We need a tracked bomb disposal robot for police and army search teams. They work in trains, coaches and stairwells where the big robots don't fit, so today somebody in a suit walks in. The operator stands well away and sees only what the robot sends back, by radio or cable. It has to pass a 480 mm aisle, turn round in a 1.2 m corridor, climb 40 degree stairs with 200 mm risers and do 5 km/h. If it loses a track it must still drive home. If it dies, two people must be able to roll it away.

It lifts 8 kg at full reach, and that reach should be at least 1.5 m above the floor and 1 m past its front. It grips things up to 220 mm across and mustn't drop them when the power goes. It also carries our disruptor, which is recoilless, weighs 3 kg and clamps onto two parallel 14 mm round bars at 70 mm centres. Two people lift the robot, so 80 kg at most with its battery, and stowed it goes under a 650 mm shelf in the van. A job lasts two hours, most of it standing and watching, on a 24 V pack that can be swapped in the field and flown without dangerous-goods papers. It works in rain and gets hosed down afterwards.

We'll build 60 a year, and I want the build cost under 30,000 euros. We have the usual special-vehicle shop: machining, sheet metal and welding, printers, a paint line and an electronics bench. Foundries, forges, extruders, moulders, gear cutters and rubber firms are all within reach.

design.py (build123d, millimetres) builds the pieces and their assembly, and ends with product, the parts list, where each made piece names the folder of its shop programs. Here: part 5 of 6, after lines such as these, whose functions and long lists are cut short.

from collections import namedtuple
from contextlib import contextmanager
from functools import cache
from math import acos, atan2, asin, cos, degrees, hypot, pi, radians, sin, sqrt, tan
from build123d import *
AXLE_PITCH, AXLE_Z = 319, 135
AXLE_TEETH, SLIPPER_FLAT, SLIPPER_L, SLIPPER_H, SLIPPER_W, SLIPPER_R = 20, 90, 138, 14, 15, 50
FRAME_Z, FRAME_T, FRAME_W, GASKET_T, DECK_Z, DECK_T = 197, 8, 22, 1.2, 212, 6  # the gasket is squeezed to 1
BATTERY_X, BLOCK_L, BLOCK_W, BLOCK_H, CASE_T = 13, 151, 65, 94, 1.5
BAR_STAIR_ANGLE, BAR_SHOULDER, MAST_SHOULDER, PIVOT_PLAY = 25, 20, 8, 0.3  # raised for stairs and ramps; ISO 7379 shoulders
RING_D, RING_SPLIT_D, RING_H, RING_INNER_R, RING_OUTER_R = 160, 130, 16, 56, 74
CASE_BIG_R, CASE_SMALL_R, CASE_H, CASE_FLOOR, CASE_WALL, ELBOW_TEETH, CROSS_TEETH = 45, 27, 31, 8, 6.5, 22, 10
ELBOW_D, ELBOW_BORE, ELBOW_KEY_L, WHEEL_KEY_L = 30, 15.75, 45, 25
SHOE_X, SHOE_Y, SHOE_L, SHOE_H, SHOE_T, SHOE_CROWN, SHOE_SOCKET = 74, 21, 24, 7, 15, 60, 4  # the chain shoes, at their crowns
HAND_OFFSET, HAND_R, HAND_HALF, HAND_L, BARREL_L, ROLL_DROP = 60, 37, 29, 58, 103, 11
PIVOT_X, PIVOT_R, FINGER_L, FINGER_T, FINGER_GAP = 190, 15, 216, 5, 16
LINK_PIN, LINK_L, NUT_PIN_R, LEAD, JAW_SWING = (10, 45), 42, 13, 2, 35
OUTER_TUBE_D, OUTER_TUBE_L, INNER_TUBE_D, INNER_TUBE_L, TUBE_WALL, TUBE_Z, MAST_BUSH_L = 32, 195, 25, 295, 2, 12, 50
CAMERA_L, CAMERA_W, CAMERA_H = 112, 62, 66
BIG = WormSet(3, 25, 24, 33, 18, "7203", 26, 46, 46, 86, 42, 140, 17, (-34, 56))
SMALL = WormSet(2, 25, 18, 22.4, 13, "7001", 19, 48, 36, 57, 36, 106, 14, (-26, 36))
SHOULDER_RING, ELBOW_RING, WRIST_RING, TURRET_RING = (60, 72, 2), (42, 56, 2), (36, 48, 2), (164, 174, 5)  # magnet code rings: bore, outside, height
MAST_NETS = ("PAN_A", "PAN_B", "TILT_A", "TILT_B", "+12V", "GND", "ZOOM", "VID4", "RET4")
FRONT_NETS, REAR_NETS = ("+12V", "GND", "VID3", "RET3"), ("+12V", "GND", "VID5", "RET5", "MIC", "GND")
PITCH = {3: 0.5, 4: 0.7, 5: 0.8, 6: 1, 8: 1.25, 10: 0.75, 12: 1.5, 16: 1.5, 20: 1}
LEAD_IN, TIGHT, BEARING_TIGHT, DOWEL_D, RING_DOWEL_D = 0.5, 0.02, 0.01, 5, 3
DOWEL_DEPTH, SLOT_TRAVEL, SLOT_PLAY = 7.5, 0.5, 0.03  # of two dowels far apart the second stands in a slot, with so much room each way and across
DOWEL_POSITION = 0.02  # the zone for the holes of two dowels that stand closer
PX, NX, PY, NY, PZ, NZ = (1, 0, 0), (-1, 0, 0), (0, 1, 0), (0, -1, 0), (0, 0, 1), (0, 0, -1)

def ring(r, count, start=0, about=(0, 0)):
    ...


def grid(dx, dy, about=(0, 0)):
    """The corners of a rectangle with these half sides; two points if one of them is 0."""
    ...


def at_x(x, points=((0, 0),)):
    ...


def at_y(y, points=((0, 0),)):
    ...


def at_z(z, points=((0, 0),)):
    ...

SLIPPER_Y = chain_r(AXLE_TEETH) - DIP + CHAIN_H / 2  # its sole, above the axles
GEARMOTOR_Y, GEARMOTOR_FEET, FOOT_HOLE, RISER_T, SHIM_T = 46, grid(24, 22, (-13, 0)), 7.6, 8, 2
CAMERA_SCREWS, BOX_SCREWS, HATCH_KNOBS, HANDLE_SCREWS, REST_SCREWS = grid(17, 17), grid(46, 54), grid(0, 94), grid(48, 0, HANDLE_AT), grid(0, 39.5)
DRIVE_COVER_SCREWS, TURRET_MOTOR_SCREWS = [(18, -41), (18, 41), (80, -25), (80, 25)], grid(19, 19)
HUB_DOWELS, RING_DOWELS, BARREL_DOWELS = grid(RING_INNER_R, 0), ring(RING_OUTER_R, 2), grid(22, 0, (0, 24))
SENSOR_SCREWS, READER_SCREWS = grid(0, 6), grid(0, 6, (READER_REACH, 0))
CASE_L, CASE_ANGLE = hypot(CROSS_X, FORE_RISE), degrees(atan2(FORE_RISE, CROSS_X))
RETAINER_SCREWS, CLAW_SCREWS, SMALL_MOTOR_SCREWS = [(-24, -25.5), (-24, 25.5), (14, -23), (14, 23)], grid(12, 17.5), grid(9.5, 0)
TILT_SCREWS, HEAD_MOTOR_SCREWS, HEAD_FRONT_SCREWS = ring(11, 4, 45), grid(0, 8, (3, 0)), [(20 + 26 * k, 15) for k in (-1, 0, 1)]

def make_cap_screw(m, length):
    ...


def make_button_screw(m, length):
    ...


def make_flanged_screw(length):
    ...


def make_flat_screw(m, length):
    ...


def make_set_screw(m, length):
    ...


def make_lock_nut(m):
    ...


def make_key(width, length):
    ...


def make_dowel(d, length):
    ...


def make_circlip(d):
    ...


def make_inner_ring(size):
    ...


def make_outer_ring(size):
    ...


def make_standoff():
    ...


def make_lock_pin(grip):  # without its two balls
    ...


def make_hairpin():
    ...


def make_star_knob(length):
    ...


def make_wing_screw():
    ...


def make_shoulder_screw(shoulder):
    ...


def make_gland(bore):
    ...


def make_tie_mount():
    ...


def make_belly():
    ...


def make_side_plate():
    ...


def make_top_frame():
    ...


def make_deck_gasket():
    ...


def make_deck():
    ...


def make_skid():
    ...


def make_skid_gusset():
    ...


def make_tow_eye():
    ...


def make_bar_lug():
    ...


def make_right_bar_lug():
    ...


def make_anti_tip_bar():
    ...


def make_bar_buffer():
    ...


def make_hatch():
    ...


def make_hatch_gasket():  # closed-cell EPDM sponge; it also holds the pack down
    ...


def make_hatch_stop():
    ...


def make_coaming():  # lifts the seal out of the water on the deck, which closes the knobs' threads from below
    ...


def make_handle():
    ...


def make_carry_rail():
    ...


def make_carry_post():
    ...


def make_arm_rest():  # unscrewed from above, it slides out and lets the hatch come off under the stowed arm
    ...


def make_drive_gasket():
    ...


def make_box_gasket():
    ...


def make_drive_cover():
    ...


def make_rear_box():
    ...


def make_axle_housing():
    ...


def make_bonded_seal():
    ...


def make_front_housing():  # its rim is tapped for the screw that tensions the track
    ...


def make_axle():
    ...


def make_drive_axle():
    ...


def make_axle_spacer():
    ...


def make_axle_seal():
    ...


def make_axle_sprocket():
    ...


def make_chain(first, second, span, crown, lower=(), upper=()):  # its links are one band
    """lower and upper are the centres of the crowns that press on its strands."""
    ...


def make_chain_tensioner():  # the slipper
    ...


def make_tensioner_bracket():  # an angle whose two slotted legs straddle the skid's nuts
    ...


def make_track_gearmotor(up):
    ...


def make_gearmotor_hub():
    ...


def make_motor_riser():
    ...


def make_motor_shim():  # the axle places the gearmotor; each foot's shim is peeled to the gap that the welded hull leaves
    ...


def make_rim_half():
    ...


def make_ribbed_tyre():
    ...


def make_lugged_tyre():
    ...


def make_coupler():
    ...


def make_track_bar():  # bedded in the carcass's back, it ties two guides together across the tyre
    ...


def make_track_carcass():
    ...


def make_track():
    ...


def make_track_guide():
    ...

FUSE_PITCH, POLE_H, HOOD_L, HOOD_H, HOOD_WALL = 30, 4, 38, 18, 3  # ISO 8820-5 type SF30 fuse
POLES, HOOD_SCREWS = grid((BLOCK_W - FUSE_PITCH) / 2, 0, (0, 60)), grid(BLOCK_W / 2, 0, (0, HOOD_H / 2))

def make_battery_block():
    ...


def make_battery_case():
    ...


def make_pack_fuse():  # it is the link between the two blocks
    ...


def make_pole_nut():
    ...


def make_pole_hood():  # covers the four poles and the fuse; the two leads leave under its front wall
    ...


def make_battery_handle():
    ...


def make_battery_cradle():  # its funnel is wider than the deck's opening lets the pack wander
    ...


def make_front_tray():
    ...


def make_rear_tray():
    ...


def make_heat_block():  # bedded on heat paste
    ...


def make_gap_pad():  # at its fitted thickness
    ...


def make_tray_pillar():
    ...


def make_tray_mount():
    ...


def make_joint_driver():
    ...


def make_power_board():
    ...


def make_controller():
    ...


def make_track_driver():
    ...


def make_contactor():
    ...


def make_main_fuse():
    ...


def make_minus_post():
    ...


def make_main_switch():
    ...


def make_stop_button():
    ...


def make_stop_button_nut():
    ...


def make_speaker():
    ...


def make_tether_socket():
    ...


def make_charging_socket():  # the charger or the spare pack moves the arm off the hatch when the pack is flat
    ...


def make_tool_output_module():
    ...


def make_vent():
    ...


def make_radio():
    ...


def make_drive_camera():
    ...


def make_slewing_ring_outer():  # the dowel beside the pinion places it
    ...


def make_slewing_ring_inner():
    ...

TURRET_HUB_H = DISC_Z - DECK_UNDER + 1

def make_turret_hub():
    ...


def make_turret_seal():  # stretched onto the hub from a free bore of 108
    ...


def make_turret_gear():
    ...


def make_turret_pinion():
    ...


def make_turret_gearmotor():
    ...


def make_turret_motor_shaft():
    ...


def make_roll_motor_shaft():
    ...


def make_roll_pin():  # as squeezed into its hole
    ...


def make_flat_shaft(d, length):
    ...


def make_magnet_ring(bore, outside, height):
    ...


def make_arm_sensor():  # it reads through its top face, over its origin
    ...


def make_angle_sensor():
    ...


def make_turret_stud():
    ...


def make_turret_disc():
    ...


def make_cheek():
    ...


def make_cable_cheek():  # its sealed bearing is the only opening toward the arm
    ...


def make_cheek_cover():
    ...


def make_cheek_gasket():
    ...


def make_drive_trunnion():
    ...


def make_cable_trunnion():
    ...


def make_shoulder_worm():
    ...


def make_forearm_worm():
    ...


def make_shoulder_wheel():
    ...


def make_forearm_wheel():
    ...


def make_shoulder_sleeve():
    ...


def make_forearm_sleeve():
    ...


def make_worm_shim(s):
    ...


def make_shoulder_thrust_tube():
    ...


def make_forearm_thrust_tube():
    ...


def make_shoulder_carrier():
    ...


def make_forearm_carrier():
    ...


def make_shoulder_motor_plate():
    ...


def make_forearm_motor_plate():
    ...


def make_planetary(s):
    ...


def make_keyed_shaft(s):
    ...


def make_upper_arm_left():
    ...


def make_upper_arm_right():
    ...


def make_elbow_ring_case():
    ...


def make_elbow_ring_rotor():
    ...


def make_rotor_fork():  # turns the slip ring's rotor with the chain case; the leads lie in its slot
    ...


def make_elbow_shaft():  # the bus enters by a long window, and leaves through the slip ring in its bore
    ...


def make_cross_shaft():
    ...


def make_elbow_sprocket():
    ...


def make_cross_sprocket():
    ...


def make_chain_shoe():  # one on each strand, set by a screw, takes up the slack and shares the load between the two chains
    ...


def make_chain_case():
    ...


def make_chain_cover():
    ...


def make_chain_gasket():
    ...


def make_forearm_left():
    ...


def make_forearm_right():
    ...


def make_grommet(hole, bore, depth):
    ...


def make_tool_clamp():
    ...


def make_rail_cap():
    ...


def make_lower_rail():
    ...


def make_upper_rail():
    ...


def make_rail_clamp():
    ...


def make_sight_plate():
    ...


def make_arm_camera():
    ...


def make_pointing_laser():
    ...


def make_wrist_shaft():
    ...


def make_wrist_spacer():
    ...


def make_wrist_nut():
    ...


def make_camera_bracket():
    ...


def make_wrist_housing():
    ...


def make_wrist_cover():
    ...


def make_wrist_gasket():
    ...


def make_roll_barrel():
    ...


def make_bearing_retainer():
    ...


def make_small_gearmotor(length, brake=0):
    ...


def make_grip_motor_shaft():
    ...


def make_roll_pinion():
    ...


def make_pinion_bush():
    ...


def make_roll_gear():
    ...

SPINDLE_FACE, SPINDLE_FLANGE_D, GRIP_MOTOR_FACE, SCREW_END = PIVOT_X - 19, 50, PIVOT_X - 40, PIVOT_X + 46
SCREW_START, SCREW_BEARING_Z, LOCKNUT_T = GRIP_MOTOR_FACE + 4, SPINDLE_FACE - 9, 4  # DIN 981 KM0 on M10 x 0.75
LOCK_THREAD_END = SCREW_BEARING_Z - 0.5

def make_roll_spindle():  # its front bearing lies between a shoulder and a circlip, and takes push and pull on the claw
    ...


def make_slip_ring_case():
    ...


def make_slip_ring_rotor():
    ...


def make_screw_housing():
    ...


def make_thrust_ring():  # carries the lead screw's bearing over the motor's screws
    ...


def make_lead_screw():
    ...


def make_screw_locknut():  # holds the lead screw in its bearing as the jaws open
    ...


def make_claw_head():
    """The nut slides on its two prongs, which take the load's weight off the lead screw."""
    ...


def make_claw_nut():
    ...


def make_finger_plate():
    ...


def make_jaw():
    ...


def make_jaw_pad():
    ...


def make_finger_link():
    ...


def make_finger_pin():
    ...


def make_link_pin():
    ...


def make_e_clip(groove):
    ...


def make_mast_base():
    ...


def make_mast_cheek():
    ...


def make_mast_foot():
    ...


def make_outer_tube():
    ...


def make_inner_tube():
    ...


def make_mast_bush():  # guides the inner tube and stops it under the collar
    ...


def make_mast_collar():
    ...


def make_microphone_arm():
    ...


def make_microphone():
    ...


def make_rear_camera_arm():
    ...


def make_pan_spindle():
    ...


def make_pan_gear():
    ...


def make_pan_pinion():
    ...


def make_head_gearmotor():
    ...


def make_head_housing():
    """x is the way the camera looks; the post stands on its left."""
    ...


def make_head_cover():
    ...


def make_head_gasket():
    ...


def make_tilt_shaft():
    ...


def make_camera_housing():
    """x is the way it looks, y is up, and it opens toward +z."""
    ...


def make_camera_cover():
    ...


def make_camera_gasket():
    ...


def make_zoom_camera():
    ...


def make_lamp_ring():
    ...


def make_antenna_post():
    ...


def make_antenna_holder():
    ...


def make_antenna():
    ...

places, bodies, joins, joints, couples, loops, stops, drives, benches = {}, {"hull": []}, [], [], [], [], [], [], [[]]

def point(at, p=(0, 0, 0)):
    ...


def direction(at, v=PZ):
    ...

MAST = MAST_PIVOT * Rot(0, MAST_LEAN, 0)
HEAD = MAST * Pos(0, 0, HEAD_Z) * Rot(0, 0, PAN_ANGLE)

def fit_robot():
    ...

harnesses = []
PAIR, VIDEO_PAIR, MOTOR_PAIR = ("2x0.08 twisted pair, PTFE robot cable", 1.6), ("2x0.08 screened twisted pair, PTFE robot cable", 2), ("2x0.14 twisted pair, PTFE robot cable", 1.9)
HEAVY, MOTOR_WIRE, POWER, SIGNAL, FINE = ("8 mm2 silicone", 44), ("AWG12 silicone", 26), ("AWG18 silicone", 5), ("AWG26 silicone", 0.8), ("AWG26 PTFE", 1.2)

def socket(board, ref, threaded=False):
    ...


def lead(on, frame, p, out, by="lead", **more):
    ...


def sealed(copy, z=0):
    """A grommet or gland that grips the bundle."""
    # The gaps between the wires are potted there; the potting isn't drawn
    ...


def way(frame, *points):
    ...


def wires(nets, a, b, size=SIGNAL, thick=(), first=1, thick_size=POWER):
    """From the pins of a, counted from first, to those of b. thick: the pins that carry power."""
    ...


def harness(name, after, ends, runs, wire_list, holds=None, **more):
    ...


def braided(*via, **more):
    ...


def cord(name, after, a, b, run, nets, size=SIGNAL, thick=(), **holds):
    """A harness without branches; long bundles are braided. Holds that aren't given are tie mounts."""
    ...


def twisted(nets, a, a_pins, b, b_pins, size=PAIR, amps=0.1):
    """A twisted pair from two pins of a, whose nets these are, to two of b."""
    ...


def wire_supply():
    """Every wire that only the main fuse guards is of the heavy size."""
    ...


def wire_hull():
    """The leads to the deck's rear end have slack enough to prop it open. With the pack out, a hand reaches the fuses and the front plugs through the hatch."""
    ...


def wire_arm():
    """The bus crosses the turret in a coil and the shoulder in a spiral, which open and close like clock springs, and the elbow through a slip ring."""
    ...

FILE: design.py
def wire_mast():
    """Each picture has its own return. Along the mast it runs in a screened pair, and each motor's wires are twisted."""
    after = "@battery"
    harness("Mast", after, {"a": socket("Controller-1", 3, True), "b": lead("Slip ring case-2", HEAD, (0, 0, 4), NZ)},
            [braided("a", 165, [232, -34, 188], [222, -16, 195], [212, -32, 197], [222, -62, 192], [233, -84, 186], "gland"),
             braided("gland", 675, [240, -82, 320], [280, -62, 350], [320, -85, 305], [350, -100, 275], *way(MAST, (0, 0, -20), (0, 0, 30), (0, 0, 270)), "b")],
            wires(MAST_NETS, "a", "b", FINE)[4:7], {"gland": sealed("Gland-1", 8)},
            cables=[twisted(MAST_NETS, "a", pins, "b", pins, MOTOR_PAIR, 0.8) for pins in ((1, 2), (3, 4))] + [twisted(MAST_NETS, "a", (8, 9), "b", (8, 9), VIDEO_PAIR)])
    harness("Rear camera", after, {"plug": socket("Controller-1", 4, True), "camera": lead("Drive camera-2", places["Drive camera"][1], (-10, 14, -42), NZ),
                                   "microphone": lead("Microphone-1", places["Microphone"][0], (0, 0, -26), NZ, "solder", after="@mast")},
            [braided("plug", 170, [268, -42, 190], [305, -45, 190], [318, -72, 186], [295, -86, 186], "gland"),
             *(braided(*via) for via in (["gland", 270, [285, -85, 320], [315, -90, 372], [345, -98, 385], "tube"], ["tube", 75, "microphone"],
                                                          ["tube", 110, *way(MAST, (-10, -20, 112), (18, -20, 95)), "camera"]))],
            wires(REAR_NETS[:2], "plug", "camera"),
            {"gland": sealed("Gland-2", 8), "tube": {"tie": "Outer tube-1", "at": point(MAST, (-OUTER_TUBE_D / 2 - 2.6, 0, 96)), "along": direction(MAST)}},
            cables=[twisted(REAR_NETS, "plug", (3, 4), "camera", (3, 4), VIDEO_PAIR), twisted(REAR_NETS, "plug", (5, 6), "microphone", (1, 2), VIDEO_PAIR)])
    harness("Head", "Zoom camera-1", {"ring": lead("Slip ring rotor-2", HEAD, (0, 0, 28), PZ), "pan": lead("Head gearmotor-1", HEAD, (-8.5, 56, 32), NX, "solder"),
                                      "tilt": lead("Head gearmotor-2", places["Head gearmotor"][1], (41, 0, -9), PX, "solder"), "camera": lead("Zoom camera-1", places["Zoom camera"][0], (0, 0, 16), PZ, "solder")},
            [["ring", 80, *way(HEAD, (-14, 6, 36), (-17, 40, 33)), "pan"], ["ring", 115, *way(HEAD, (14, 6, 36), (16.5, 42, 35), (10, 58, 50)), "tilt"], ["ring", 45, *way(HEAD, (0, -10, 37)), "base"],
             braided("base", 110, *way(HEAD, (0, -54, 50), (0, -54, 100)), "cover"), ["cover", 18, "camera"]],
            wires(MAST_NETS[:2], "ring", "pan", FINE) + wires(MAST_NETS[2:4], "ring", "tilt", FINE, first=3) + wires(MAST_NETS[4:], "ring", "camera", FINE, first=5),
            {"base": sealed("Grommet-5"), "cover": sealed("Grommet-6")})
    lens = places["Zoom camera"][0]
    cord("Lamp", "Lamp ring-1", lead("Zoom camera-1", lens, (22, -12, 16), PZ, "solder"), lead("Lamp ring-1", lens, (CAMERA_L / 2 - 3, -18, 0), NX, row=direction(lens)),
         [55, *way(lens, (34, -18, 23), (43, -22, 12))], ("+12V", "GND"), ("AWG26 PTFE", 0.25))


def wiring():
    wire_supply()
    wire_hull()
    wire_arm()
    wire_mast()
    return harnesses


# What each piece is made of, or bought as

ALU, SHEET, SHAFT = "aluminium 6061-T6", "aluminium 5052-H32", "alloy steel 42CrMo4"
PAINT, ANODISED, STEEL, DARK, PLASTIC, RUBBER = "black paint", "black anodised", "zinc steel", "blackened steel", "black plastic", "black rubber"
TRACK_MOTOR = "right-angle geared DC motor 24 V 350 W 30:1 with spring brake and encoder"
TURRET_MOTOR = "worm geared DC motor 24 V 40 W 330:1"
SHOULDER_MOTOR = "geared DC motor 42 mm 24 V 120 W 100:1 with spring brake"
FOREARM_MOTOR = "geared DC motor 36 mm 24 V 80 W 100:1 with spring brake"
ROLL_MOTOR = "geared DC motor 28 mm 24 V 30 W 175:1 with spring brake"
GRIP_MOTOR = "geared DC motor 28 mm 24 V 25 W 100:1"
HEAD_MOTOR = "worm geared DC motor 24 V 4 W 25 rpm"
SLEWING_RING = "wire-race slewing bearing 100 x 160 x 16"
SLIP_RING = "capsule slip ring 12.5 mm, 12 x 2 A"
ELBOW_SLIP_RING = "capsule slip ring 15.5 mm, gold contacts, 2 x 8 A and 8 x 2 A"


def made(material, finish=PAINT, **more):
    return {"material": material, "finish": finish, **more}


def bought(name, finish=None, grams=None, material=None, threads=None, **more):
    return {k: v for k, v in dict(bought=name, finish=finish, grams=grams, material=material, threads=threads, **more).items() if v}


def thread(is_male, d, pitch, start, end):
    return {"male": is_male, "d": d, "pitch": pitch, "from": list(start), "to": list(end)}


def male(d, length, start=0, pitch=None):
    return [thread(True, d, pitch or PITCH[d], (0, 0, -start), (0, 0, -length))]


def female(points, out, d, depth, pitch=None):
    return [thread(False, d, pitch or PITCH[d], p, Vector(p) - Vector(out) * depth) for p in points]


PIECES = {
    "Lock nut M6": bought("ISO7040 M6", STEEL),
    "Lock nut M8": bought("ISO7040 M8"),
    "Drive pin": bought("ISO2338 5x14"),
    "Shell dowel": bought("ISO2338 5x12"),
    "Ring dowel": bought("ISO2338 3x12"),
    "Standoff": bought("STANDOFF M3x10"),
    "Bar lock pin": bought("ball-lock pin 6 x 30", STEEL, 13, "stainless steel 304"),
    "Mast lock pin": bought("ball-lock pin 6 x 55", STEEL, 19, "stainless steel 304"),
    "Hairpin": bought("hairpin clip 2.4 x 40", STEEL, None, "stainless spring steel 301", flexible=True),
    "Star knob": bought("star knob 32 with M6x14 stud", PLASTIC, 16, "PA6", male(6, 14)),
    "Hatch knob": bought("star knob 32 with M6x16 stud", PLASTIC, 16, "PA6", male(6, 16)),
    "Long star knob": bought("star knob 32 with M6x22 stud", PLASTIC, 18, "PA6", male(6, 22)),
    "Wing screw": bought("wing screw DIN 316 M6x16", STEEL, 12, "stainless steel 304", male(6, 16)),
    "Mast pivot screw": bought("shoulder screw 8 x 8, M6", STEEL, 10, "stainless steel 304", male(6, MAST_SHOULDER + 11, MAST_SHOULDER)),
    "Bar pivot screw": bought("shoulder screw 8 x 20, M6", STEEL, 15, "stainless steel 304", male(6, BAR_SHOULDER + 11, BAR_SHOULDER)),
    "Gland": bought("cable gland M12x1.5 for 3 to 6.5 mm, IP68", STEEL, 12, "brass C360", male(12, 6)),
    "Coax gland": bought("cable gland M12x1.5 for 2 to 5 mm, IP68", STEEL, 12, "brass C360", male(12, 6)),
    "Tie mount": bought("adhesive cable tie mount 12 x 12", PLASTIC, 1, "PA6"),
    "Belly": made(SHEET),
    "Side plate": made(SHEET),
    "Top frame": made(SHEET),
    "Deck gasket": made("rubber EPDM", RUBBER),
    "Deck": made(SHEET),
    "Coaming": made(SHEET),
    "Skid": made(SHEET),
    "Skid gusset": made(SHEET),
    "Tow eye": bought("eye bolt M8x16, stainless", STEEL, 45, "stainless steel 304", male(8, 16)),
    "Bar lug": made(ALU),

    "Right bar lug": made(ALU),
    "Anti-tip bar": made("mild steel S235"),
    "Bar buffer": bought("rubber buffer ring 16 x 36 x 24", RUBBER, 22, "rubber NR"),
    "Hatch": made(SHEET),
    "Hatch gasket": made("foam", RUBBER),
    "Hatch stop": bought("spacer sleeve 6.4 x 10 x 4", STEEL, None, "stainless steel 304"),
    "Handle": bought("bow handle 10 x 96, M5", "aluminium", 40, ALU, female(at_z(0, grid(48, 0)), NZ, 5, 12)),
    "Arm rest": made("acetal (POM)", PLASTIC),
    "Carry rail": made(ALU, "aluminium"),
    "Carry post": made(ALU),
    "Drive gasket": made("rubber EPDM", RUBBER),
    "Box gasket": made("rubber EPDM", RUBBER),
    "Drive cover": made(ALU),
    "Rear box": made(ALU),
    "Axle housing": made(ALU, ANODISED),
    "Front housing": made(ALU, ANODISED),
    "Axle": made(SHAFT, STEEL),
    "Drive axle": made(SHAFT, STEEL),
    "Axle spacer": made(ALU, "aluminium"),
    "Axle seal": bought("shaft seal 25x47x7 NBR", RUBBER, 12, "rubber NBR"),
    "Bonded seal": bought("bonded sealing washer M5, 5.7 x 9 x 1", RUBBER, 0.3, "rubber NBR"),
    "Axle sprocket": made("steel C45", DARK),
    "Axle chain": bought("roller chain 06B-1, 88 links", DARK, 348, "steel C45"),
    "Elbow chain": bought("roller chain 06B-1, 48 links", DARK, 190, "steel C45"),
    "Chain tensioner": made("acetal (POM)", "white plastic"),
    "Tensioner bracket": made(ALU, "aluminium"),
    "Left gearmotor": bought(TRACK_MOTOR, DARK, 3200, ALU, female(at_y(-47, GEARMOTOR_FEET), NY, 6, 13)),
    "Right gearmotor": bought(TRACK_MOTOR, DARK, 3200, ALU, female(at_y(47, GEARMOTOR_FEET), PY, 6, 13)),
    "Gearmotor hub": bought(TRACK_MOTOR, STEEL, 150, "steel C45"),
    "Motor riser": made(ALU, "aluminium"),
    "Motor shim": bought("laminated peel shim washer 6.4 x 16 x 3, 0.05 layers", "aluminium", None, ALU),
    "Rim half": made(ALU, ANODISED),
    "Ribbed tyre": bought("solid foam-core tyre 240 x 50, ribbed", "#34363a rubber", 620, "rubber NR"),
    "Lugged tyre": bought("solid foam-core tyre 240 x 50, lugged", "#34363a rubber", 640, "rubber NR"),
    "Coupler": made("stainless steel 303", STEEL),
    "Track": made("rubber NR", RUBBER),
    "Track carcass": bought("endless rubber flat belt with polyester cord, 2017 x 52 x 3", RUBBER, 380, "rubber NR"),
    "Track bar": made("stainless spring steel 301", "steel"),
    "Track guide": made("acetal (POM)", PLASTIC),
    "Guide screw": bought("ISO4762 M4x16", STEEL),
    "Battery block": bought("sealed lead-acid battery 12 V 8 Ah, high-rate, 151x65x94, M5 terminals", "dark grey plastic", 2500, "ABS",
                            [thread(True, 5, PITCH[5], (*c, BLOCK_H + POLE_H), (*c, BLOCK_H + POLE_H + 9)) for c in POLES]),
    "Battery case": made(SHEET, ANODISED),
    "Pack fuse": bought("MIDI fuse link 40 A 32 V", "green plastic", 4, "copper"),
    "Pole nut": bought("ISO4032 M5"),
    "Pole hood": made("acetal (POM)", PLASTIC),
    "Battery handle": made(ALU, "aluminium"),
    "Battery cradle": made("acetal (POM)", PLASTIC),
    "Front tray": made(SHEET, "aluminium"),
    "Rear tray": made(SHEET, "aluminium"),
    "Tray pillar": made(ALU, "aluminium"),
    "Tray mount": bought("vibration mount 15 x 10, M4 female both ends", RUBBER, 5, "rubber NR", female(at_z(0), NZ, 4, 10)),
    "Joint driver": made("FR4", "green plastic"),
    "Power board": made("FR4", "green plastic"),
    "Controller": made("FR4", "green plastic"),
    "Track driver": made("FR4", "green plastic"),
    "Contactor": bought("DC contactor 24 V 80 A, coil 24 V 3 W", PLASTIC, 120, "PA6", female(at_z(0, grid(15, 0)), NZ, 4, 7)),
    "Main fuse": bought("MIDI fuse 40 A 32 V in holder", PLASTIC, 40, "PA6", female(at_z(0, grid(15, 0)), NZ, 4, 7)),
    "Minus post": bought("insulated terminal post M5, 100 A", PLASTIC, 20, "PA6", female(at_z(0), NZ, 4, 7)),
    "Main switch": bought("sealed battery switch 24 V 100 A", PLASTIC, 90, "PA6"),
    "Stop button": bought("emergency stop button 22 mm, 1 NC, 24 V 3 A, IP67", "#7a1712 plastic", 35, "PA6", male(22, 12, pitch=1)),
    "Stop button nut": bought("panel nut M22x1", PLASTIC, 2, "PA6", female(at_z(0), NZ, 22, 5, 1)),
    "Speaker": bought("waterproof speaker 40 mm, 8 ohm 2 W", PLASTIC, 25, "ABS"),
    "Tether socket": bought("sealed panel socket M16, 4 poles, with cap", STEEL, 25, "brass C360", male(16, 10)),
    "Charging socket": bought("sealed panel socket M16, 2 poles, 24 V 10 A, with cap", STEEL, 25, "brass C360", male(16, 10)),
    "Tool output module": bought("isolated accessory output module, 4 x 24 V, keyed, CAN", PLASTIC, 60, "ABS"),
    "Vent": bought("breather vent M12x1.5, IP68", PLASTIC, 3, "PA6", male(12, 6)),
    "Radio": bought("data and video radio 12 V 6 W", "aluminium", 130, ALU, female(at_z(0, grid(0, 30, (-12, 0))), PZ, 3, 6)),
    "Drive camera": bought("sealed colour camera with infrared lamps, 12 V 2 W", PLASTIC, 110, ALU, female(at_z(0, CAMERA_SCREWS), PZ, 4, 8) + female(at_x(22, grid(0, 8, (0, -26))), PX, 4, 8)),
    "Slewing ring outer": bought(SLEWING_RING, "aluminium", 380, ALU),
    "Slewing ring inner": bought(SLEWING_RING, "aluminium", 320, ALU),
    "Turret hub": made(ALU, ANODISED),
    "Turret seal": bought("V-ring seal V-120L, NBR", RUBBER, 15, "rubber NBR"),
    "Turret gear": made("steel C45", DARK),
    "Turret pinion": made("steel C45", DARK),
    "Turret gearmotor": bought(TURRET_MOTOR, DARK, 620, ALU, female(at_z(0, TURRET_MOTOR_SCREWS), PZ, 5, 10)),
    "Turret motor shaft": bought(TURRET_MOTOR, STEEL, 40, "steel C45"),
    "Roll motor shaft": bought(ROLL_MOTOR, STEEL, 12, "steel C45"),
    "Roll pin": bought("slotted pin ISO 8752 3x12", DARK, None, "spring steel"),
    "Tilt motor shaft": bought(HEAD_MOTOR, STEEL, 5, "steel C45"),
    "Head motor shaft": bought(HEAD_MOTOR, STEEL, 5, "steel C45"),
    "Turret magnet": bought("magnet code ring 164 x 174 x 5", DARK, 60, "ABS"),
    "Shoulder magnet": bought("magnet code ring 60 x 72 x 2", DARK, 19, "ABS"),
    "Elbow magnet": bought("magnet code ring 42 x 56 x 2", DARK, 17, "ABS"),
    "Forearm magnet": bought("magnet code ring 36 x 48 x 2", DARK, 12, "ABS"),
    "Angle sensor": bought("absolute magnetic angle sensor head 3.3 V", PLASTIC, 6, "PA6", female(at_z(0, SENSOR_SCREWS), NZ, 3, 7)),
    "Arm sensor": bought("flat absolute magnetic angle sensor head 3.3 V", PLASTIC, 4, "PA6"),
    "Turret disc": made(ALU),
    "Turret stud": made("stainless steel 303", STEEL),
    "Cheek": made(ALU),
    "Cable cheek": made(ALU),
    "Cheek cover": made(SHEET),
    "Cheek gasket": made("rubber EPDM", RUBBER),
    "Drive trunnion": made(SHAFT, STEEL),
    "Cable trunnion": made(SHAFT, STEEL),
    "Shoulder worm": made(SHAFT, "steel"),
    "Forearm worm": made(SHAFT, "steel"),
    "Shoulder wheel": bought("throated worm wheel, module 3, 25 teeth, for a 33 mm worm, aluminium bronze CuAl10Ni, hexagon bore 25", "bronze", 740, "aluminium bronze"),
    "Forearm wheel": bought("throated worm wheel, module 2, 25 teeth, for a 22.4 mm worm, aluminium bronze CuAl10Ni, bore 20 with keyway", "bronze", 290, "aluminium bronze"),
    "Shoulder sleeve": made("steel C45", DARK),
    "Forearm sleeve": made("steel C45", DARK),
    "Shoulder thrust tube": made(ALU, "aluminium"),
    "Forearm thrust tube": made(ALU, "aluminium"),
    "Shoulder shim": bought("laminated peel shim ring 35 x 39.8 x 1.6, 0.025 layers", "steel", None, "stainless steel 304"),
    "Forearm shim": bought("laminated peel shim ring 23 x 27.8 x 1.6, 0.025 layers", "steel", None, "stainless steel 304"),
    "Shoulder carrier": made(ALU, "aluminium"),
    "Forearm carrier": made(ALU, "aluminium"),
    "Shoulder motor plate": made(ALU, "aluminium"),
    "Forearm motor plate": made(ALU, "aluminium"),
    "Shoulder gearmotor": bought(SHOULDER_MOTOR, DARK, 900, "steel C45", female(at_z(0, ring(BIG.face_r, 4, 45)), NZ, 3, 6)),
    "Forearm gearmotor": bought(FOREARM_MOTOR, DARK, 500, "steel C45", female(at_z(0, ring(SMALL.face_r, 4, 45)), NZ, 3, 6)),
    "Shoulder motor shaft": bought(SHOULDER_MOTOR, STEEL, 30, "steel C45"),
    "Forearm motor shaft": bought(FOREARM_MOTOR, STEEL, 25, "steel C45"),
    "Upper arm left": made(ALU),
    "Upper arm right": made(ALU),
    "Elbow shaft": made(SHAFT, STEEL),
    "Elbow ring case": bought(ELBOW_SLIP_RING, PLASTIC, 14, "ABS"),
    "Elbow ring rotor": bought(ELBOW_SLIP_RING, PLASTIC, 4, "ABS"),
    "Rotor fork": made(ALU, "aluminium"),
    "Cross shaft": made(SHAFT, STEEL),
    "Elbow sprocket": made(SHAFT, DARK),
    "Cross sprocket": made(SHAFT, DARK),
    "Chain shoe": made("acetal (POM)", "white plastic"),
    "Chain case": made(ALU),
    "Chain cover": made(SHEET),
    "Chain gasket": made("rubber EPDM", RUBBER),
    "Forearm left": made(ALU),
    "Forearm right": made(ALU),
    "Grommet": bought("rubber sealing grommet 10 x 3", RUBBER, 1, "rubber EPDM"),
    "Deck grommet": bought("rubber grommet 9 x 5", RUBBER, 1, "rubber EPDM"),
    "Slip ring grommet": bought("soft rubber grommet 18 x 12", RUBBER, 1, "rubber EPDM"),
    "Tool clamp": made(ALU),
    "Rail cap": bought("rubber end cap 14 x 12", RUBBER, None, "rubber EPDM"),
    "Lower rail": made(ALU, ANODISED),
    "Upper rail": made(ALU, ANODISED),
    "Rail clamp": made(ALU),
    "Sight plate": made(SHEET),
    "Arm camera": bought("sealed colour camera with LED lamps, 12 V 1.5 W", PLASTIC, 50, ALU, female(at_z(0, grid(0, 6)), PZ, 3, 7)),
    "Pointing laser": bought("green laser pointer module 8 x 68, 12 V 1 mW", "brass", 10, "brass C360"),
    "Wrist shaft": made(SHAFT, STEEL),
    "Wrist spacer": made(ALU, "aluminium"),
    "Wrist nut": bought("locknut KM4, M20x1", STEEL, 19, "steel C45", female(at_z(0), NZ, 20, 6)),
    "Camera bracket": made(ALU, "aluminium"),
    "Wrist housing": made(ALU),
    "Wrist cover": made(SHEET),
    "Wrist gasket": made("rubber EPDM", RUBBER),
    "Roll barrel": made(ALU),
    "Bearing retainer": made(SHEET),
    "Roll gearmotor": bought(ROLL_MOTOR, DARK, 205, "steel C45", female(at_z(0, SMALL_MOTOR_SCREWS), PZ, 3, 6)),
    "Grip gearmotor": bought(GRIP_MOTOR, DARK, 160, "steel C45", female(at_z(0, SMALL_MOTOR_SCREWS), PZ, 3, 6)),
    "Grip motor shaft": bought(GRIP_MOTOR, STEEL, 7, "steel C45"),
    "Roll pinion": made(SHAFT, DARK),
    "Pinion bush": bought("self-lubricating polymer bush 13x15x7", "dark grey plastic", None, "PA6-GF30"),
    "Roll gear": made(SHAFT, DARK),
    "Roll spindle": made("aluminium 7075-T6", ANODISED),
    "Slip ring case": bought(SLIP_RING, PLASTIC, 8, "ABS"),
    "Slip ring rotor": bought(SLIP_RING, PLASTIC, 2, "ABS"),
    "Screw housing": made(ALU, ANODISED),
    "Thrust ring": made(ALU, "aluminium"),
    "Lead screw": made(SHAFT, STEEL, threads=[thread(True, 12, LEAD, (0, 0, PIVOT_X + 6), (0, 0, SCREW_END)),
                                              thread(True, 10, PITCH[10], (0, 0, SCREW_START), (0, 0, LOCK_THREAD_END))]),
    "Screw locknut": bought("locknut KM0, M10x0.75", STEEL, 4, "steel C45", female(at_z(0), NZ, 10, LOCKNUT_T)),
    "Claw head": made("aluminium 7075-T6", ANODISED),
    "Claw nut": made("phosphor bronze", "bronze", threads=[thread(False, 12, LEAD, (0, 0, -6), (0, 0, 6))]),
    "Finger plate": made("aluminium 7075-T6", ANODISED),
    "Jaw": made(ALU, "#c9b25a paint"),
    "Jaw pad": made("rubber NR", RUBBER),
    "Finger link": made("stainless steel 304", DARK),
    "Finger pin": made("stainless steel 303", STEEL),
    "Link pin": bought("grooved clevis pin 6 x 35, hardened", STEEL, None, "steel C45"),
    "E-clip 5": bought("DIN6799 5"),
    "E-clip 6": bought("DIN6799 6"),
    "Mast base": made(ALU),
    "Mast cheek": made(ALU),
    "Mast foot": made(ALU, ANODISED),
    "Outer tube": made(ALU, ANODISED),
    "Inner tube": made(ALU, ANODISED),
    "Mast bush": made("phosphor bronze", "bronze"),
    "Mast collar": made(ALU, ANODISED),
    "Microphone arm": made(ALU),
    "Microphone": bought("weatherproof microphone 26 x 55, M12 stem", PLASTIC, 45, ALU, male(12, 8)),
    "Rear camera arm": made(ALU),
    "Pan spindle": made(ALU, ANODISED),
    "Pan gear": made("brass C360", "brass"),
    "Pan pinion": made("brass C360", "brass"),
    "Head gearmotor": bought(HEAD_MOTOR, DARK, 70, ALU, female(at_z(-18, HEAD_MOTOR_SCREWS), NZ, 3, 6)),
    "Head housing": made(ALU),
    "Head cover": made(SHEET),
    "Head gasket": made("rubber EPDM", RUBBER),
    "Tilt shaft": made("stainless steel 303", STEEL),
    "Camera housing": made(ALU),
    "Camera cover": made(SHEET),
    "Camera gasket": made("rubber EPDM", RUBBER),
    "Zoom camera": bought("block camera 30x optical zoom, 12 V 4 W", DARK, 230, ALU, female(at_y(-30, grid(15, 0)), NY, 3, 6)),
    "Lamp ring": bought("LED ring lamp 12 V 3 W with sealed glass window", PLASTIC, 40, ALU),
    "Antenna post": made(ALU),
    "Antenna holder": made(ALU),
    "Antenna": bought("whip antenna with SMA bulkhead base", PLASTIC, 25, "ABS", male(8, 8)),
    "Heat block": made(ALU, "aluminium"),
    "Gap pad": bought("thermal pad 34 x 20 x 1.5, 3 W/mK, ultra-soft, insulating, self-adhesive", "grey rubber", 3, "silicone"),
    "Bearing 3000 inner": bought("sealed double-row angular ball bearing 3000-2RS, 10x26x12", STEEL, material="bearing steel 100Cr6"),
    "Bearing 3000 outer": bought("sealed double-row angular ball bearing 3000-2RS, 10x26x12", STEEL, material="bearing steel 100Cr6"),
    "Bearing 6204 inner": bought("BEARING 6204"),
    "Bearing 6204 outer": bought("BEARING 6204"),
    "Bearing 6801 inner": bought("BEARING 6801"),
    "Bearing 6801 outer": bought("BEARING 6801"),
    "Bearing 6803 inner": bought("BEARING 6803"),
    "Bearing 6803 outer": bought("BEARING 6803"),
    "Bearing 6804 inner": bought("BEARING 6804"),
    "Bearing 6804 outer": bought("BEARING 6804"),
    "Bearing 6807 inner": bought("sealed ball bearing 6807, 35x47x7", STEEL, material="bearing steel 100Cr6"),
    "Bearing 6807 outer": bought("sealed ball bearing 6807, 35x47x7", STEEL, material="bearing steel 100Cr6"),
    "Bearing 6904 inner": bought("sealed ball bearing 6904, 20x37x9", STEEL, material="bearing steel 100Cr6"),
    "Bearing 6904 outer": bought("sealed ball bearing 6904, 20x37x9", STEEL, material="bearing steel 100Cr6"),
    "Bearing 6906 inner": bought("sealed ball bearing 6906, 30x47x9", STEEL, material="bearing steel 100Cr6"),
    "Bearing 6906 outer": bought("sealed ball bearing 6906, 30x47x9", STEEL, material="bearing steel 100Cr6"),
    "Bearing 7001 inner": bought("angular contact ball bearing 7001, 12x28x8", STEEL, material="bearing steel 100Cr6"),
    "Bearing 7001 outer": bought("angular contact ball bearing 7001, 12x28x8", STEEL, material="bearing steel 100Cr6"),
    "Bearing 7203 inner": bought("angular contact ball bearing 7203, 17x40x12", STEEL, material="bearing steel 100Cr6"),
    "Bearing 7203 outer": bought("angular contact ball bearing 7203, 17x40x12", STEEL, material="bearing steel 100Cr6"),
    "Button screw M3x10": bought("ISO7380 M3x10", STEEL),
    "Button screw M3x12": bought("ISO7380 M3x12", STEEL),
    "Button screw M3x6": bought("ISO7380 M3x6", STEEL),
    "Button screw M3x8": bought("ISO7380 M3x8", STEEL),
    "Button screw M4x10": bought("ISO7380 M4x10", STEEL),
    "Button screw M4x12": bought("ISO7380 M4x12", STEEL),
    "Button screw M4x8": bought("ISO7380 M4x8", STEEL),
    "Button screw M5x10": bought("ISO7380 M5x10", STEEL),
    "Button screw M5x12": bought("ISO7380 M5x12", STEEL),
    "Button screw M5x14": bought("ISO7380 M5x14", STEEL),
    "Button screw M5x8": bought("ISO7380 M5x8", STEEL),
    "Button screw M6x16": bought("ISO7380 M6x16", STEEL),
    "Button screw M6x25": bought("ISO7380 M6x25", STEEL),
    "Cap screw M4x12": bought("ISO4762 M4x12"),
    "Cap screw M4x14": bought("ISO4762 M4x14"),
    "Cap screw M4x30": bought("ISO4762 M4x30"),
    "Cap screw M4x50": bought("ISO4762 M4x50"),
    "Cap screw M4x6": bought("ISO4762 M4x6"),
    "Cap screw M5x10": bought("ISO4762 M5x10"),
    "Cap screw M5x14": bought("ISO4762 M5x14"),
    "Cap screw M5x16": bought("ISO4762 M5x16"),
    "Cap screw M5x35": bought("ISO4762 M5x35"),
    "Cap screw M5x45": bought("ISO4762 M5x45"),
    "Cap screw M6x14": bought("ISO4762 M6x14"),
    "Cap screw M6x16": bought("ISO4762 M6x16"),
    "Cap screw M6x20": bought("ISO4762 M6x20"),
    "Circlip 14": bought("retaining ring clip DIN 471 14x1", DARK, material="spring steel", flexible=True),
    "Circlip 20": bought("retaining ring clip DIN 471 20x1.2", DARK, material="spring steel", flexible=True),
    "Circlip 25": bought("retaining ring clip DIN 471 25x1.2", DARK, material="spring steel", flexible=True),
    "Circlip 35": bought("retaining ring clip DIN 471 35x1.5", DARK, material="spring steel", flexible=True),
    "Flanged screw M6x14": bought("flanged button head screw ISO 7380-2 M6x14, 10.9", STEEL, None, "bolt steel 23MnB4", male(6, 14)),
    "Flanged screw M6x20": bought("flanged button head screw ISO 7380-2 M6x20, 10.9", STEEL, None, "bolt steel 23MnB4", male(6, 20)),
    "Flat screw M3x10": bought("ISO10642 M3x10"),
    "Flat screw M3x6": bought("ISO10642 M3x6"),
    "Flat screw M3x8": bought("ISO10642 M3x8"),
    "Flat screw M4x10": bought("ISO10642 M4x10"),
    "Flat screw M5x14": bought("ISO10642 M5x14"),
    "Flat screw M6x12": bought("ISO10642 M6x12"),
    "Flat screw M6x20": bought("ISO10642 M6x20"),
    "Key 4x18": bought("parallel key DIN 6885 B 4x4x18", STEEL, material="steel C45"),
    "Key 4x8": bought("parallel key DIN 6885 B 4x4x8", STEEL, material="steel C45"),
    "Key 4x9": bought("parallel key DIN 6885 B 4x4x9", STEEL, material="steel C45"),
    "Key 6x14": bought("parallel key DIN 6885 B 6x6x14", STEEL, material="steel C45"),
    "Key 6x25": bought("parallel key DIN 6885 B 6x6x25", STEEL, material="steel C45"),
    "Key 8x45": bought("parallel key DIN 6885 B 8x7x45", STEEL, material="steel C45"),
    "Set screw M3x4": bought("ISO4026 M3x4"),
    "Set screw M6x10": bought("ISO4026 M6x10"),
    "Set screw M6x16": bought("ISO4026 M6x16"),
    "Set screw M6x6": bought("ISO4026 M6x6"),
}


def dowelled(face, holes):
    """The drawing's tolerances for two reamed holes, taken from the face that the piece seats on and the first hole."""
    return {"general": "ISO 2768-mK", "datums": [face, holes[0]], "features": [{"at": hole, "size": "H7", "position": DOWEL_POSITION} for hole in holes]}


TOLERANCES = {
    "Turret hub": dowelled((0, RING_INNER_R, TURRET_HUB_H), at_z(TURRET_HUB_H / 2, HUB_DOWELS)),
    "Turret disc": dowelled((0, RING_INNER_R, 0), at_z(DOWEL_DEPTH / 2, HUB_DOWELS)),
    "Wrist housing": dowelled((HAND_L, 0, BARREL_DOWELS[0][1]), at_x(HAND_L - DOWEL_DEPTH / 2, BARREL_DOWELS)),
    "Roll barrel": dowelled((0, BARREL_DOWELS[0][1], 0), at_z(DOWEL_DEPTH / 2, BARREL_DOWELS)),
}


def copies(name, piece):
    return [at * piece for at in places[name]]


if __name__ == "__main__":
    fit_robot()
    assembly = Compound(children=[
        *copies("Lock nut M6", make_lock_nut(6)),  # Lock nut M6
        *copies("Lock nut M8", make_lock_nut(8)),  # Lock nut M8
        *copies("Drive pin", make_dowel(5, 14)),  # Drive pin
        *copies("Shell dowel", make_dowel(DOWEL_D, 12)),  # Shell dowel
        *copies("Ring dowel", make_dowel(RING_DOWEL_D, 12)),  # Ring dowel
        *copies("Standoff", make_standoff()),  # Standoff
        *copies("Bar lock pin", make_lock_pin(30)),  # Bar lock pin
        *copies("Mast lock pin", make_lock_pin(55)),  # Mast lock pin
        *copies("Hairpin", make_hairpin()),  # Hairpin
        *copies("Star knob", make_star_knob(14)),  # Star knob
        *copies("Hatch knob", make_star_knob(16)),  # Hatch knob
        *copies("Long star knob", make_star_knob(22)),  # Long star knob
        *copies("Wing screw", make_wing_screw()),  # Wing screw
        *copies("Mast pivot screw", make_shoulder_screw(MAST_SHOULDER)),  # Mast pivot screw
        *copies("Bar pivot screw", make_shoulder_screw(BAR_SHOULDER)),  # Bar pivot screw
        *copies("Gland", make_gland(5.5)),  # Gland
        *copies("Coax gland", make_gland(2.5)),  # Coax gland
        *copies("Tie mount", make_tie_mount()),  # Tie mount
        *copies("Belly", make_belly()),  # Belly
        *copies("Side plate", make_side_plate()),  # Side plate
        *copies("Top frame", make_top_frame()),  # Top frame
        *copies("Deck gasket", make_deck_gasket()),  # Deck gasket
        *copies("Deck", make_deck()),  # Deck
        *copies("Coaming", make_coaming()),  # Coaming
        *copies("Skid", make_skid()),  # Skid
        *copies("Skid gusset", make_skid_gusset()),  # Skid gusset
        *copies("Tow eye", make_tow_eye()),  # Tow eye
        *copies("Bar lug", make_bar_lug()),  # Bar lug
        *copies("Right bar lug", make_right_bar_lug()),  # Right bar lug
        *copies("Anti-tip bar", make_anti_tip_bar()),  # Anti-tip bar
        *copies("Bar buffer", make_bar_buffer()),  # Bar buffer
        *copies("Hatch", make_hatch()),  # Hatch
        *copies("Hatch gasket", make_hatch_gasket()),  # Hatch gasket
        *copies("Hatch stop", make_hatch_stop()),  # Hatch stop
        *copies("Handle", make_handle()),  # Handle
        *copies("Arm rest", make_arm_rest()),  # Arm rest
        *copies("Carry rail", make_carry_rail()),  # Carry rail
        *copies("Carry post", make_carry_post()),  # Carry post
        *copies("Drive gasket", make_drive_gasket()),  # Drive gasket
        *copies("Box gasket", make_box_gasket()),  # Box gasket
        *copies("Drive cover", make_drive_cover()),  # Drive cover
        *copies("Rear box", make_rear_box()),  # Rear box
        *copies("Axle housing", make_axle_housing()),  # Axle housing
        *copies("Front housing", make_front_housing()),  # Front housing
        *copies("Axle", make_axle()),  # Axle
        *copies("Drive axle", make_drive_axle()),  # Drive axle
        *copies("Axle spacer", make_axle_spacer()),  # Axle spacer
        *copies("Axle seal", make_axle_seal()),  # Axle seal
        *copies("Bonded seal", make_bonded_seal()),  # Bonded seal
        *copies("Axle sprocket", make_axle_sprocket()),  # Axle sprocket
        *copies("Axle chain", make_chain(AXLE_TEETH, AXLE_TEETH, AXLE_PITCH, SLIPPER_R, upper=grid(SLIPPER_FLAT / 2, 0, (AXLE_PITCH / 2, SLIPPER_Y + SLIPPER_R)))),  # Axle chain
        *copies("Elbow chain", make_chain(ELBOW_TEETH, CROSS_TEETH, CASE_L, SHOE_CROWN, [(SHOE_X, -SHOE_Y - SHOE_CROWN)], [(SHOE_X, SHOE_Y + SHOE_CROWN)])),  # Elbow chain
        *copies("Chain tensioner", make_chain_tensioner()),  # Chain tensioner
        *copies("Tensioner bracket", make_tensioner_bracket()),  # Tensioner bracket
        *copies("Left gearmotor", make_track_gearmotor(1)),  # Left gearmotor
        *copies("Right gearmotor", make_track_gearmotor(-1)),  # Right gearmotor
        *copies("Gearmotor hub", make_gearmotor_hub()),  # Gearmotor hub
        *copies("Motor riser", make_motor_riser()),  # Motor riser
        *copies("Motor shim", make_motor_shim()),  # Motor shim
        *copies("Rim half", make_rim_half()),  # Rim half
        *copies("Ribbed tyre", make_ribbed_tyre()),  # Ribbed tyre
        *copies("Lugged tyre", make_lugged_tyre()),  # Lugged tyre
        *copies("Coupler", make_coupler()),  # Coupler
        *copies("Track", make_track()),  # Track
        *copies("Track carcass", make_track_carcass()),  # Track carcass
        *copies("Track bar", make_track_bar()),  # Track bar
        *copies("Track guide", make_track_guide()),  # Track guide
        *copies("Guide screw", make_cap_screw(4, 16)),  # Guide screw
        *copies("Battery block", make_battery_block()),  # Battery block
        *copies("Battery case", make_battery_case()),  # Battery case
        *copies("Pack fuse", make_pack_fuse()),  # Pack fuse
        *copies("Pole nut", make_pole_nut()),  # Pole nut
        *copies("Pole hood", make_pole_hood()),  # Pole hood
        *copies("Battery handle", make_battery_handle()),  # Battery handle
        *copies("Battery cradle", make_battery_cradle()),  # Battery cradle
        *copies("Front tray", make_front_tray()),  # Front tray
        *copies("Rear tray", make_rear_tray()),  # Rear tray
        *copies("Heat block", make_heat_block()),  # Heat block
        *copies("Gap pad", make_gap_pad()),  # Gap pad
        *copies("Tray pillar", make_tray_pillar()),  # Tray pillar
        *copies("Tray mount", make_tray_mount()),  # Tray mount
        *copies("Joint driver", make_joint_driver()),  # Joint driver
        *copies("Power board", make_power_board()),  # Power board
        *copies("Controller", make_controller()),  # Controller
        *copies("Track driver", make_track_driver()),  # Track driver
        *copies("Contactor", make_contactor()),  # Contactor
        *copies("Main fuse", make_main_fuse()),  # Main fuse
        *copies("Minus post", make_minus_post()),  # Minus post
        *copies("Main switch", make_main_switch()),  # Main switch
        *copies("Stop button", make_stop_button()),  # Stop button
        *copies("Stop button nut", make_stop_button_nut()),  # Stop button nut
        *copies("Speaker", make_speaker()),  # Speaker
        *copies("Tether socket", make_tether_socket()),  # Tether socket
        *copies("Charging socket", make_charging_socket()),  # Charging socket
        *copies("Tool output module", make_tool_output_module()),  # Tool output module
        *copies("Vent", make_vent()),  # Vent
        *copies("Radio", make_radio()),  # Radio
        *copies("Drive camera", make_drive_camera()),  # Drive camera
        *copies("Slewing ring outer", make_slewing_ring_outer()),  # Slewing ring outer
        *copies("Slewing ring inner", make_slewing_ring_inner()),  # Slewing ring inner
        *copies("Turret hub", make_turret_hub()),  # Turret hub
        *copies("Turret seal", make_turret_seal()),  # Turret seal
        *copies("Turret gear", make_turret_gear()),  # Turret gear
        *copies("Turret pinion", make_turret_pinion()),  # Turret pinion
        *copies("Turret gearmotor", make_turret_gearmotor()),  # Turret gearmotor
        *copies("Turret motor shaft", make_turret_motor_shaft()),  # Turret motor shaft
        *copies("Roll motor shaft", make_roll_motor_shaft()),  # Roll motor shaft
        *copies("Roll pin", make_roll_pin()),  # Roll pin
        *copies("Tilt motor shaft", make_flat_shaft(6, 7.5)),  # Tilt motor shaft
        *copies("Head motor shaft", make_flat_shaft(6, 11)),  # Head motor shaft
        *copies("Turret magnet", make_magnet_ring(*TURRET_RING)),  # Turret magnet
        *copies("Shoulder magnet", make_magnet_ring(*SHOULDER_RING)),  # Shoulder magnet
        *copies("Elbow magnet", make_magnet_ring(*ELBOW_RING)),  # Elbow magnet
        *copies("Forearm magnet", make_magnet_ring(*WRIST_RING)),  # Forearm magnet
        *copies("Angle sensor", make_angle_sensor()),  # Angle sensor
        *copies("Arm sensor", make_arm_sensor()),  # Arm sensor
        *copies("Turret disc", make_turret_disc()),  # Turret disc
        *copies("Turret stud", make_turret_stud()),  # Turret stud
        *copies("Cheek", make_cheek()),  # Cheek
        *copies("Cable cheek", make_cable_cheek()),  # Cable cheek
        *copies("Cheek cover", make_cheek_cover()),  # Cheek cover
        *copies("Cheek gasket", make_cheek_gasket()),  # Cheek gasket
        *copies("Drive trunnion", make_drive_trunnion()),  # Drive trunnion
        *copies("Cable trunnion", make_cable_trunnion()),  # Cable trunnion
        *copies("Shoulder worm", make_shoulder_worm()),  # Shoulder worm
        *copies("Forearm worm", make_forearm_worm()),  # Forearm worm
        *copies("Shoulder wheel", make_shoulder_wheel()),  # Shoulder wheel
        *copies("Forearm wheel", make_forearm_wheel()),  # Forearm wheel
        *copies("Shoulder sleeve", make_shoulder_sleeve()),  # Shoulder sleeve
        *copies("Forearm sleeve", make_forearm_sleeve()),  # Forearm sleeve
        *copies("Shoulder thrust tube", make_shoulder_thrust_tube()),  # Shoulder thrust tube
        *copies("Forearm thrust tube", make_forearm_thrust_tube()),  # Forearm thrust tube
        *copies("Shoulder shim", make_worm_shim(BIG)),  # Shoulder shim
        *copies("Forearm shim", make_worm_shim(SMALL)),  # Forearm shim
        *copies("Shoulder carrier", make_shoulder_carrier()),  # Shoulder carrier
        *copies("Forearm carrier", make_forearm_carrier()),  # Forearm carrier
        *copies("Shoulder motor plate", make_shoulder_motor_plate()),  # Shoulder motor plate
        *copies("Forearm motor plate", make_forearm_motor_plate()),  # Forearm motor plate
        *copies("Shoulder gearmotor", make_planetary(BIG)),  # Shoulder gearmotor
        *copies("Forearm gearmotor", make_planetary(SMALL)),  # Forearm gearmotor
        *copies("Shoulder motor shaft", make_keyed_shaft(BIG)),  # Shoulder motor shaft
        *copies("Forearm motor shaft", make_keyed_shaft(SMALL)),  # Forearm motor shaft
        *copies("Upper arm left", make_upper_arm_left()),  # Upper arm left
        *copies("Upper arm right", make_upper_arm_right()),  # Upper arm right
        *copies("Elbow shaft", make_elbow_shaft()),  # Elbow shaft
        *copies("Elbow ring case", make_elbow_ring_case()),  # Elbow ring case
        *copies("Elbow ring rotor", make_elbow_ring_rotor()),  # Elbow ring rotor
        *copies("Rotor fork", make_rotor_fork()),  # Rotor fork
        *copies("Cross shaft", make_cross_shaft()),  # Cross shaft
        *copies("Elbow sprocket", make_elbow_sprocket()),  # Elbow sprocket
        *copies("Cross sprocket", make_cross_sprocket()),  # Cross sprocket
        *copies("Chain shoe", make_chain_shoe()),  # Chain shoe
        *copies("Chain case", make_chain_case()),  # Chain case
        *copies("Chain cover", make_chain_cover()),  # Chain cover
        *copies("Chain gasket", make_chain_gasket()),  # Chain gasket
        *copies("Forearm left", make_forearm_left()),  # Forearm left
        *copies("Forearm right", make_forearm_right()),  # Forearm right
        *copies("Grommet", make_grommet(10, 3.2, 4)),  # Grommet
        *copies("Deck grommet", make_grommet(9, 5, DECK_T)),  # Deck grommet
        *copies("Slip ring grommet", make_grommet(18, 12.3, 7)),  # Slip ring grommet
        *copies("Tool clamp", make_tool_clamp()),  # Tool clamp
        *copies("Rail cap", make_rail_cap()),  # Rail cap
        *copies("Lower rail", make_lower_rail()),  # Lower rail
        *copies("Upper rail", make_upper_rail()),  # Upper rail
        *copies("Rail clamp", make_rail_clamp()),  # Rail clamp
        *copies("Sight plate", make_sight_plate()),  # Sight plate
        *copies("Arm camera", make_arm_camera()),  # Arm camera
        *copies("Pointing laser", make_pointing_laser()),  # Pointing laser
        *copies("Wrist shaft", make_wrist_shaft()),  # Wrist shaft
        *copies("Wrist spacer", make_wrist_spacer()),  # Wrist spacer
        *copies("Wrist nut", make_wrist_nut()),  # Wrist nut
        *copies("Camera bracket", make_camera_bracket()),  # Camera bracket
        *copies("Wrist housing", make_wrist_housing()),  # Wrist housing
        *copies("Wrist cover", make_wrist_cover()),  # Wrist cover
        *copies("Wrist gasket", make_wrist_gasket()),  # Wrist gasket
        *copies("Roll barrel", make_roll_barrel()),  # Roll barrel
        *copies("Bearing retainer", make_bearing_retainer()),  # Bearing retainer
        *copies("Roll gearmotor", make_small_gearmotor(62, 9)),  # Roll gearmotor
        *copies("Grip gearmotor", make_small_gearmotor(54)),  # Grip gearmotor
        *copies("Grip motor shaft", make_grip_motor_shaft()),  # Grip motor shaft
        *copies("Roll pinion", make_roll_pinion()),  # Roll pinion
        *copies("Pinion bush", make_pinion_bush()),  # Pinion bush
        *copies("Roll gear", make_roll_gear()),  # Roll gear
        *copies("Roll spindle", make_roll_spindle()),  # Roll spindle

        *copies("Slip ring case", make_slip_ring_case()),  # Slip ring case
        *copies("Slip ring rotor", make_slip_ring_rotor()),  # Slip ring rotor
        *copies("Screw housing", make_screw_housing()),  # Screw housing
        *copies("Thrust ring", make_thrust_ring()),  # Thrust ring
        *copies("Lead screw", make_lead_screw()),  # Lead screw
        *copies("Screw locknut", make_screw_locknut()),  # Screw locknut
        *copies("Claw head", make_claw_head()),  # Claw head
        *copies("Claw nut", make_claw_nut()),  # Claw nut
        *copies("Finger plate", make_finger_plate()),  # Finger plate
        *copies("Jaw", make_jaw()),  # Jaw
        *copies("Jaw pad", make_jaw_pad()),  # Jaw pad
        *copies("Finger link", make_finger_link()),  # Finger link
        *copies("Finger pin", make_finger_pin()),  # Finger pin
        *copies("Link pin", make_link_pin()),  # Link pin
        *copies("E-clip 5", make_e_clip(5)),  # E-clip 5
        *copies("E-clip 6", make_e_clip(6)),  # E-clip 6
        *copies("Mast base", make_mast_base()),  # Mast base
        *copies("Mast cheek", make_mast_cheek()),  # Mast cheek
        *copies("Mast foot", make_mast_foot()),  # Mast foot
        *copies("Outer tube", make_outer_tube()),  # Outer tube
        *copies("Inner tube", make_inner_tube()),  # Inner tube
        *copies("Mast bush", make_mast_bush()),  # Mast bush
        *copies("Mast collar", make_mast_collar()),  # Mast collar
        *copies("Microphone arm", make_microphone_arm()),  # Microphone arm
        *copies("Microphone", make_microphone()),  # Microphone
        *copies("Rear camera arm", make_rear_camera_arm()),  # Rear camera arm
        *copies("Pan spindle", make_pan_spindle()),  # Pan spindle
        *copies("Pan gear", make_pan_gear()),  # Pan gear
        *copies("Pan pinion", make_pan_pinion()),  # Pan pinion
        *copies("Head gearmotor", make_head_gearmotor()),  # Head gearmotor
        *copies("Head housing", make_head_housing()),  # Head housing
        *copies("Head cover", make_head_cover()),  # Head cover
        *copies("Head gasket", make_head_gasket()),  # Head gasket
        *copies("Tilt shaft", make_tilt_shaft()),  # Tilt shaft
        *copies("Camera housing", make_camera_housing()),  # Camera housing
        *copies("Camera cover", make_camera_cover()),  # Camera cover
        *copies("Camera gasket", make_camera_gasket()),  # Camera gasket
        *copies("Zoom camera", make_zoom_camera()),  # Zoom camera
        *copies("Lamp ring", make_lamp_ring()),  # Lamp ring
        *copies("Antenna post", make_antenna_post()),  # Antenna post
        *copies("Antenna holder", make_antenna_holder()),  # Antenna holder
        *copies("Antenna", make_antenna()),  # Antenna
        *copies("Bearing 3000 inner", make_inner_ring("3000")),  # Bearing 3000 inner
        *copies("Bearing 3000 outer", make_outer_ring("3000")),  # Bearing 3000 outer
        *copies("Bearing 6204 inner", make_inner_ring("6204")),  # Bearing 6204 inner
        *copies("Bearing 6204 outer", make_outer_ring("6204")),  # Bearing 6204 outer
        *copies("Bearing 6801 inner", make_inner_ring("6801")),  # Bearing 6801 inner
        *copies("Bearing 6801 outer", make_outer_ring("6801")),  # Bearing 6801 outer
        *copies("Bearing 6803 inner", make_inner_ring("6803")),  # Bearing 6803 inner
        *copies("Bearing 6803 outer", make_outer_ring("6803")),  # Bearing 6803 outer
        *copies("Bearing 6804 inner", make_inner_ring("6804")),  # Bearing 6804 inner
        *copies("Bearing 6804 outer", make_outer_ring("6804")),  # Bearing 6804 outer
        *copies("Bearing 6807 inner", make_inner_ring("6807")),  # Bearing 6807 inner
        *copies("Bearing 6807 outer", make_outer_ring("6807")),  # Bearing 6807 outer
        *copies("Bearing 6904 inner", make_inner_ring("6904")),  # Bearing 6904 inner
        *copies("Bearing 6904 outer", make_outer_ring("6904")),  # Bearing 6904 outer
        *copies("Bearing 6906 inner", make_inner_ring("6906")),  # Bearing 6906 inner
        *copies("Bearing 6906 outer", make_outer_ring("6906")),  # Bearing 6906 outer
        *copies("Bearing 7001 inner", make_inner_ring("7001")),  # Bearing 7001 inner
        *copies("Bearing 7001 outer", make_outer_ring("7001")),  # Bearing 7001 outer
        *copies("Bearing 7203 inner", make_inner_ring("7203")),  # Bearing 7203 inner
        *copies("Bearing 7203 outer", make_outer_ring("7203")),  # Bearing 7203 outer
        *copies("Button screw M3x10", make_button_screw(3, 10)),  # Button screw M3x10
        *copies("Button screw M3x12", make_button_screw(3, 12)),  # Button screw M3x12
        *copies("Button screw M3x6", make_button_screw(3, 6)),  # Button screw M3x6
        *copies("Button screw M3x8", make_button_screw(3, 8)),  # Button screw M3x8
        *copies("Button screw M4x10", make_button_screw(4, 10)),  # Button screw M4x10
        *copies("Button screw M4x12", make_button_screw(4, 12)),  # Button screw M4x12
        *copies("Button screw M4x8", make_button_screw(4, 8)),  # Button screw M4x8
        *copies("Button screw M5x10", make_button_screw(5, 10)),  # Button screw M5x10
        *copies("Button screw M5x12", make_button_screw(5, 12)),  # Button screw M5x12
        *copies("Button screw M5x14", make_button_screw(5, 14)),  # Button screw M5x14
        *copies("Button screw M5x8", make_button_screw(5, 8)),  # Button screw M5x8
        *copies("Button screw M6x16", make_button_screw(6, 16)),  # Button screw M6x16
        *copies("Button screw M6x25", make_button_screw(6, 25)),  # Button screw M6x25
        *copies("Cap screw M4x12", make_cap_screw(4, 12)),  # Cap screw M4x12
        *copies("Cap screw M4x14", make_cap_screw(4, 14)),  # Cap screw M4x14
        *copies("Cap screw M4x30", make_cap_screw(4, 30)),  # Cap screw M4x30
        *copies("Cap screw M4x50", make_cap_screw(4, 50)),  # Cap screw M4x50
        *copies("Cap screw M4x6", make_cap_screw(4, 6)),  # Cap screw M4x6
        *copies("Cap screw M5x10", make_cap_screw(5, 10)),  # Cap screw M5x10
        *copies("Cap screw M5x14", make_cap_screw(5, 14)),  # Cap screw M5x14
        *copies("Cap screw M5x16", make_cap_screw(5, 16)),  # Cap screw M5x16
        *copies("Cap screw M5x35", make_cap_screw(5, 35)),  # Cap screw M5x35
        *copies("Cap screw M5x45", make_cap_screw(5, 45)),  # Cap screw M5x45
        *copies("Cap screw M6x14", make_cap_screw(6, 14)),  # Cap screw M6x14
        *copies("Cap screw M6x16", make_cap_screw(6, 16)),  # Cap screw M6x16
        *copies("Cap screw M6x20", make_cap_screw(6, 20)),  # Cap screw M6x20
        *copies("Circlip 14", make_circlip(14)),  # Circlip 14
        *copies("Circlip 20", make_circlip(20)),  # Circlip 20
        *copies("Circlip 25", make_circlip(25)),  # Circlip 25
        *copies("Circlip 35", make_circlip(35)),  # Circlip 35
        *copies("Flanged screw M6x14", make_flanged_screw(14)),  # Flanged screw M6x14
        *copies("Flanged screw M6x20", make_flanged_screw(20)),  # Flanged screw M6x20
        *copies("Flat screw M3x10", make_flat_screw(3, 10)),  # Flat screw M3x10
        *copies("Flat screw M3x6", make_flat_screw(3, 6)),  # Flat screw M3x6
        *copies("Flat screw M3x8", make_flat_screw(3, 8)),  # Flat screw M3x8
        *copies("Flat screw M4x10", make_flat_screw(4, 10)),  # Flat screw M4x10
        *copies("Flat screw M5x14", make_flat_screw(5, 14)),  # Flat screw M5x14
        *copies("Flat screw M6x12", make_flat_screw(6, 12)),  # Flat screw M6x12
        *copies("Flat screw M6x20", make_flat_screw(6, 20)),  # Flat screw M6x20
        *copies("Key 4x18", make_key(4, 18)),  # Key 4x18
        *copies("Key 4x8", make_key(4, 8)),  # Key 4x8
        *copies("Key 4x9", make_key(4, 9)),  # Key 4x9
        *copies("Key 6x14", make_key(6, 14)),  # Key 6x14
        *copies("Key 6x25", make_key(6, 25)),  # Key 6x25
        *copies("Key 8x45", make_key(8, ELBOW_KEY_L)),  # Key 8x45
        *copies("Set screw M3x4", make_set_screw(3, 4)),  # Set screw M3x4
        *copies("Set screw M6x10", make_set_screw(6, 10)),  # Set screw M6x10
        *copies("Set screw M6x16", make_set_screw(6, 16)),  # Set screw M6x16
        *copies("Set screw M6x6", make_set_screw(6, 6)),  # Set screw M6x6
    ])
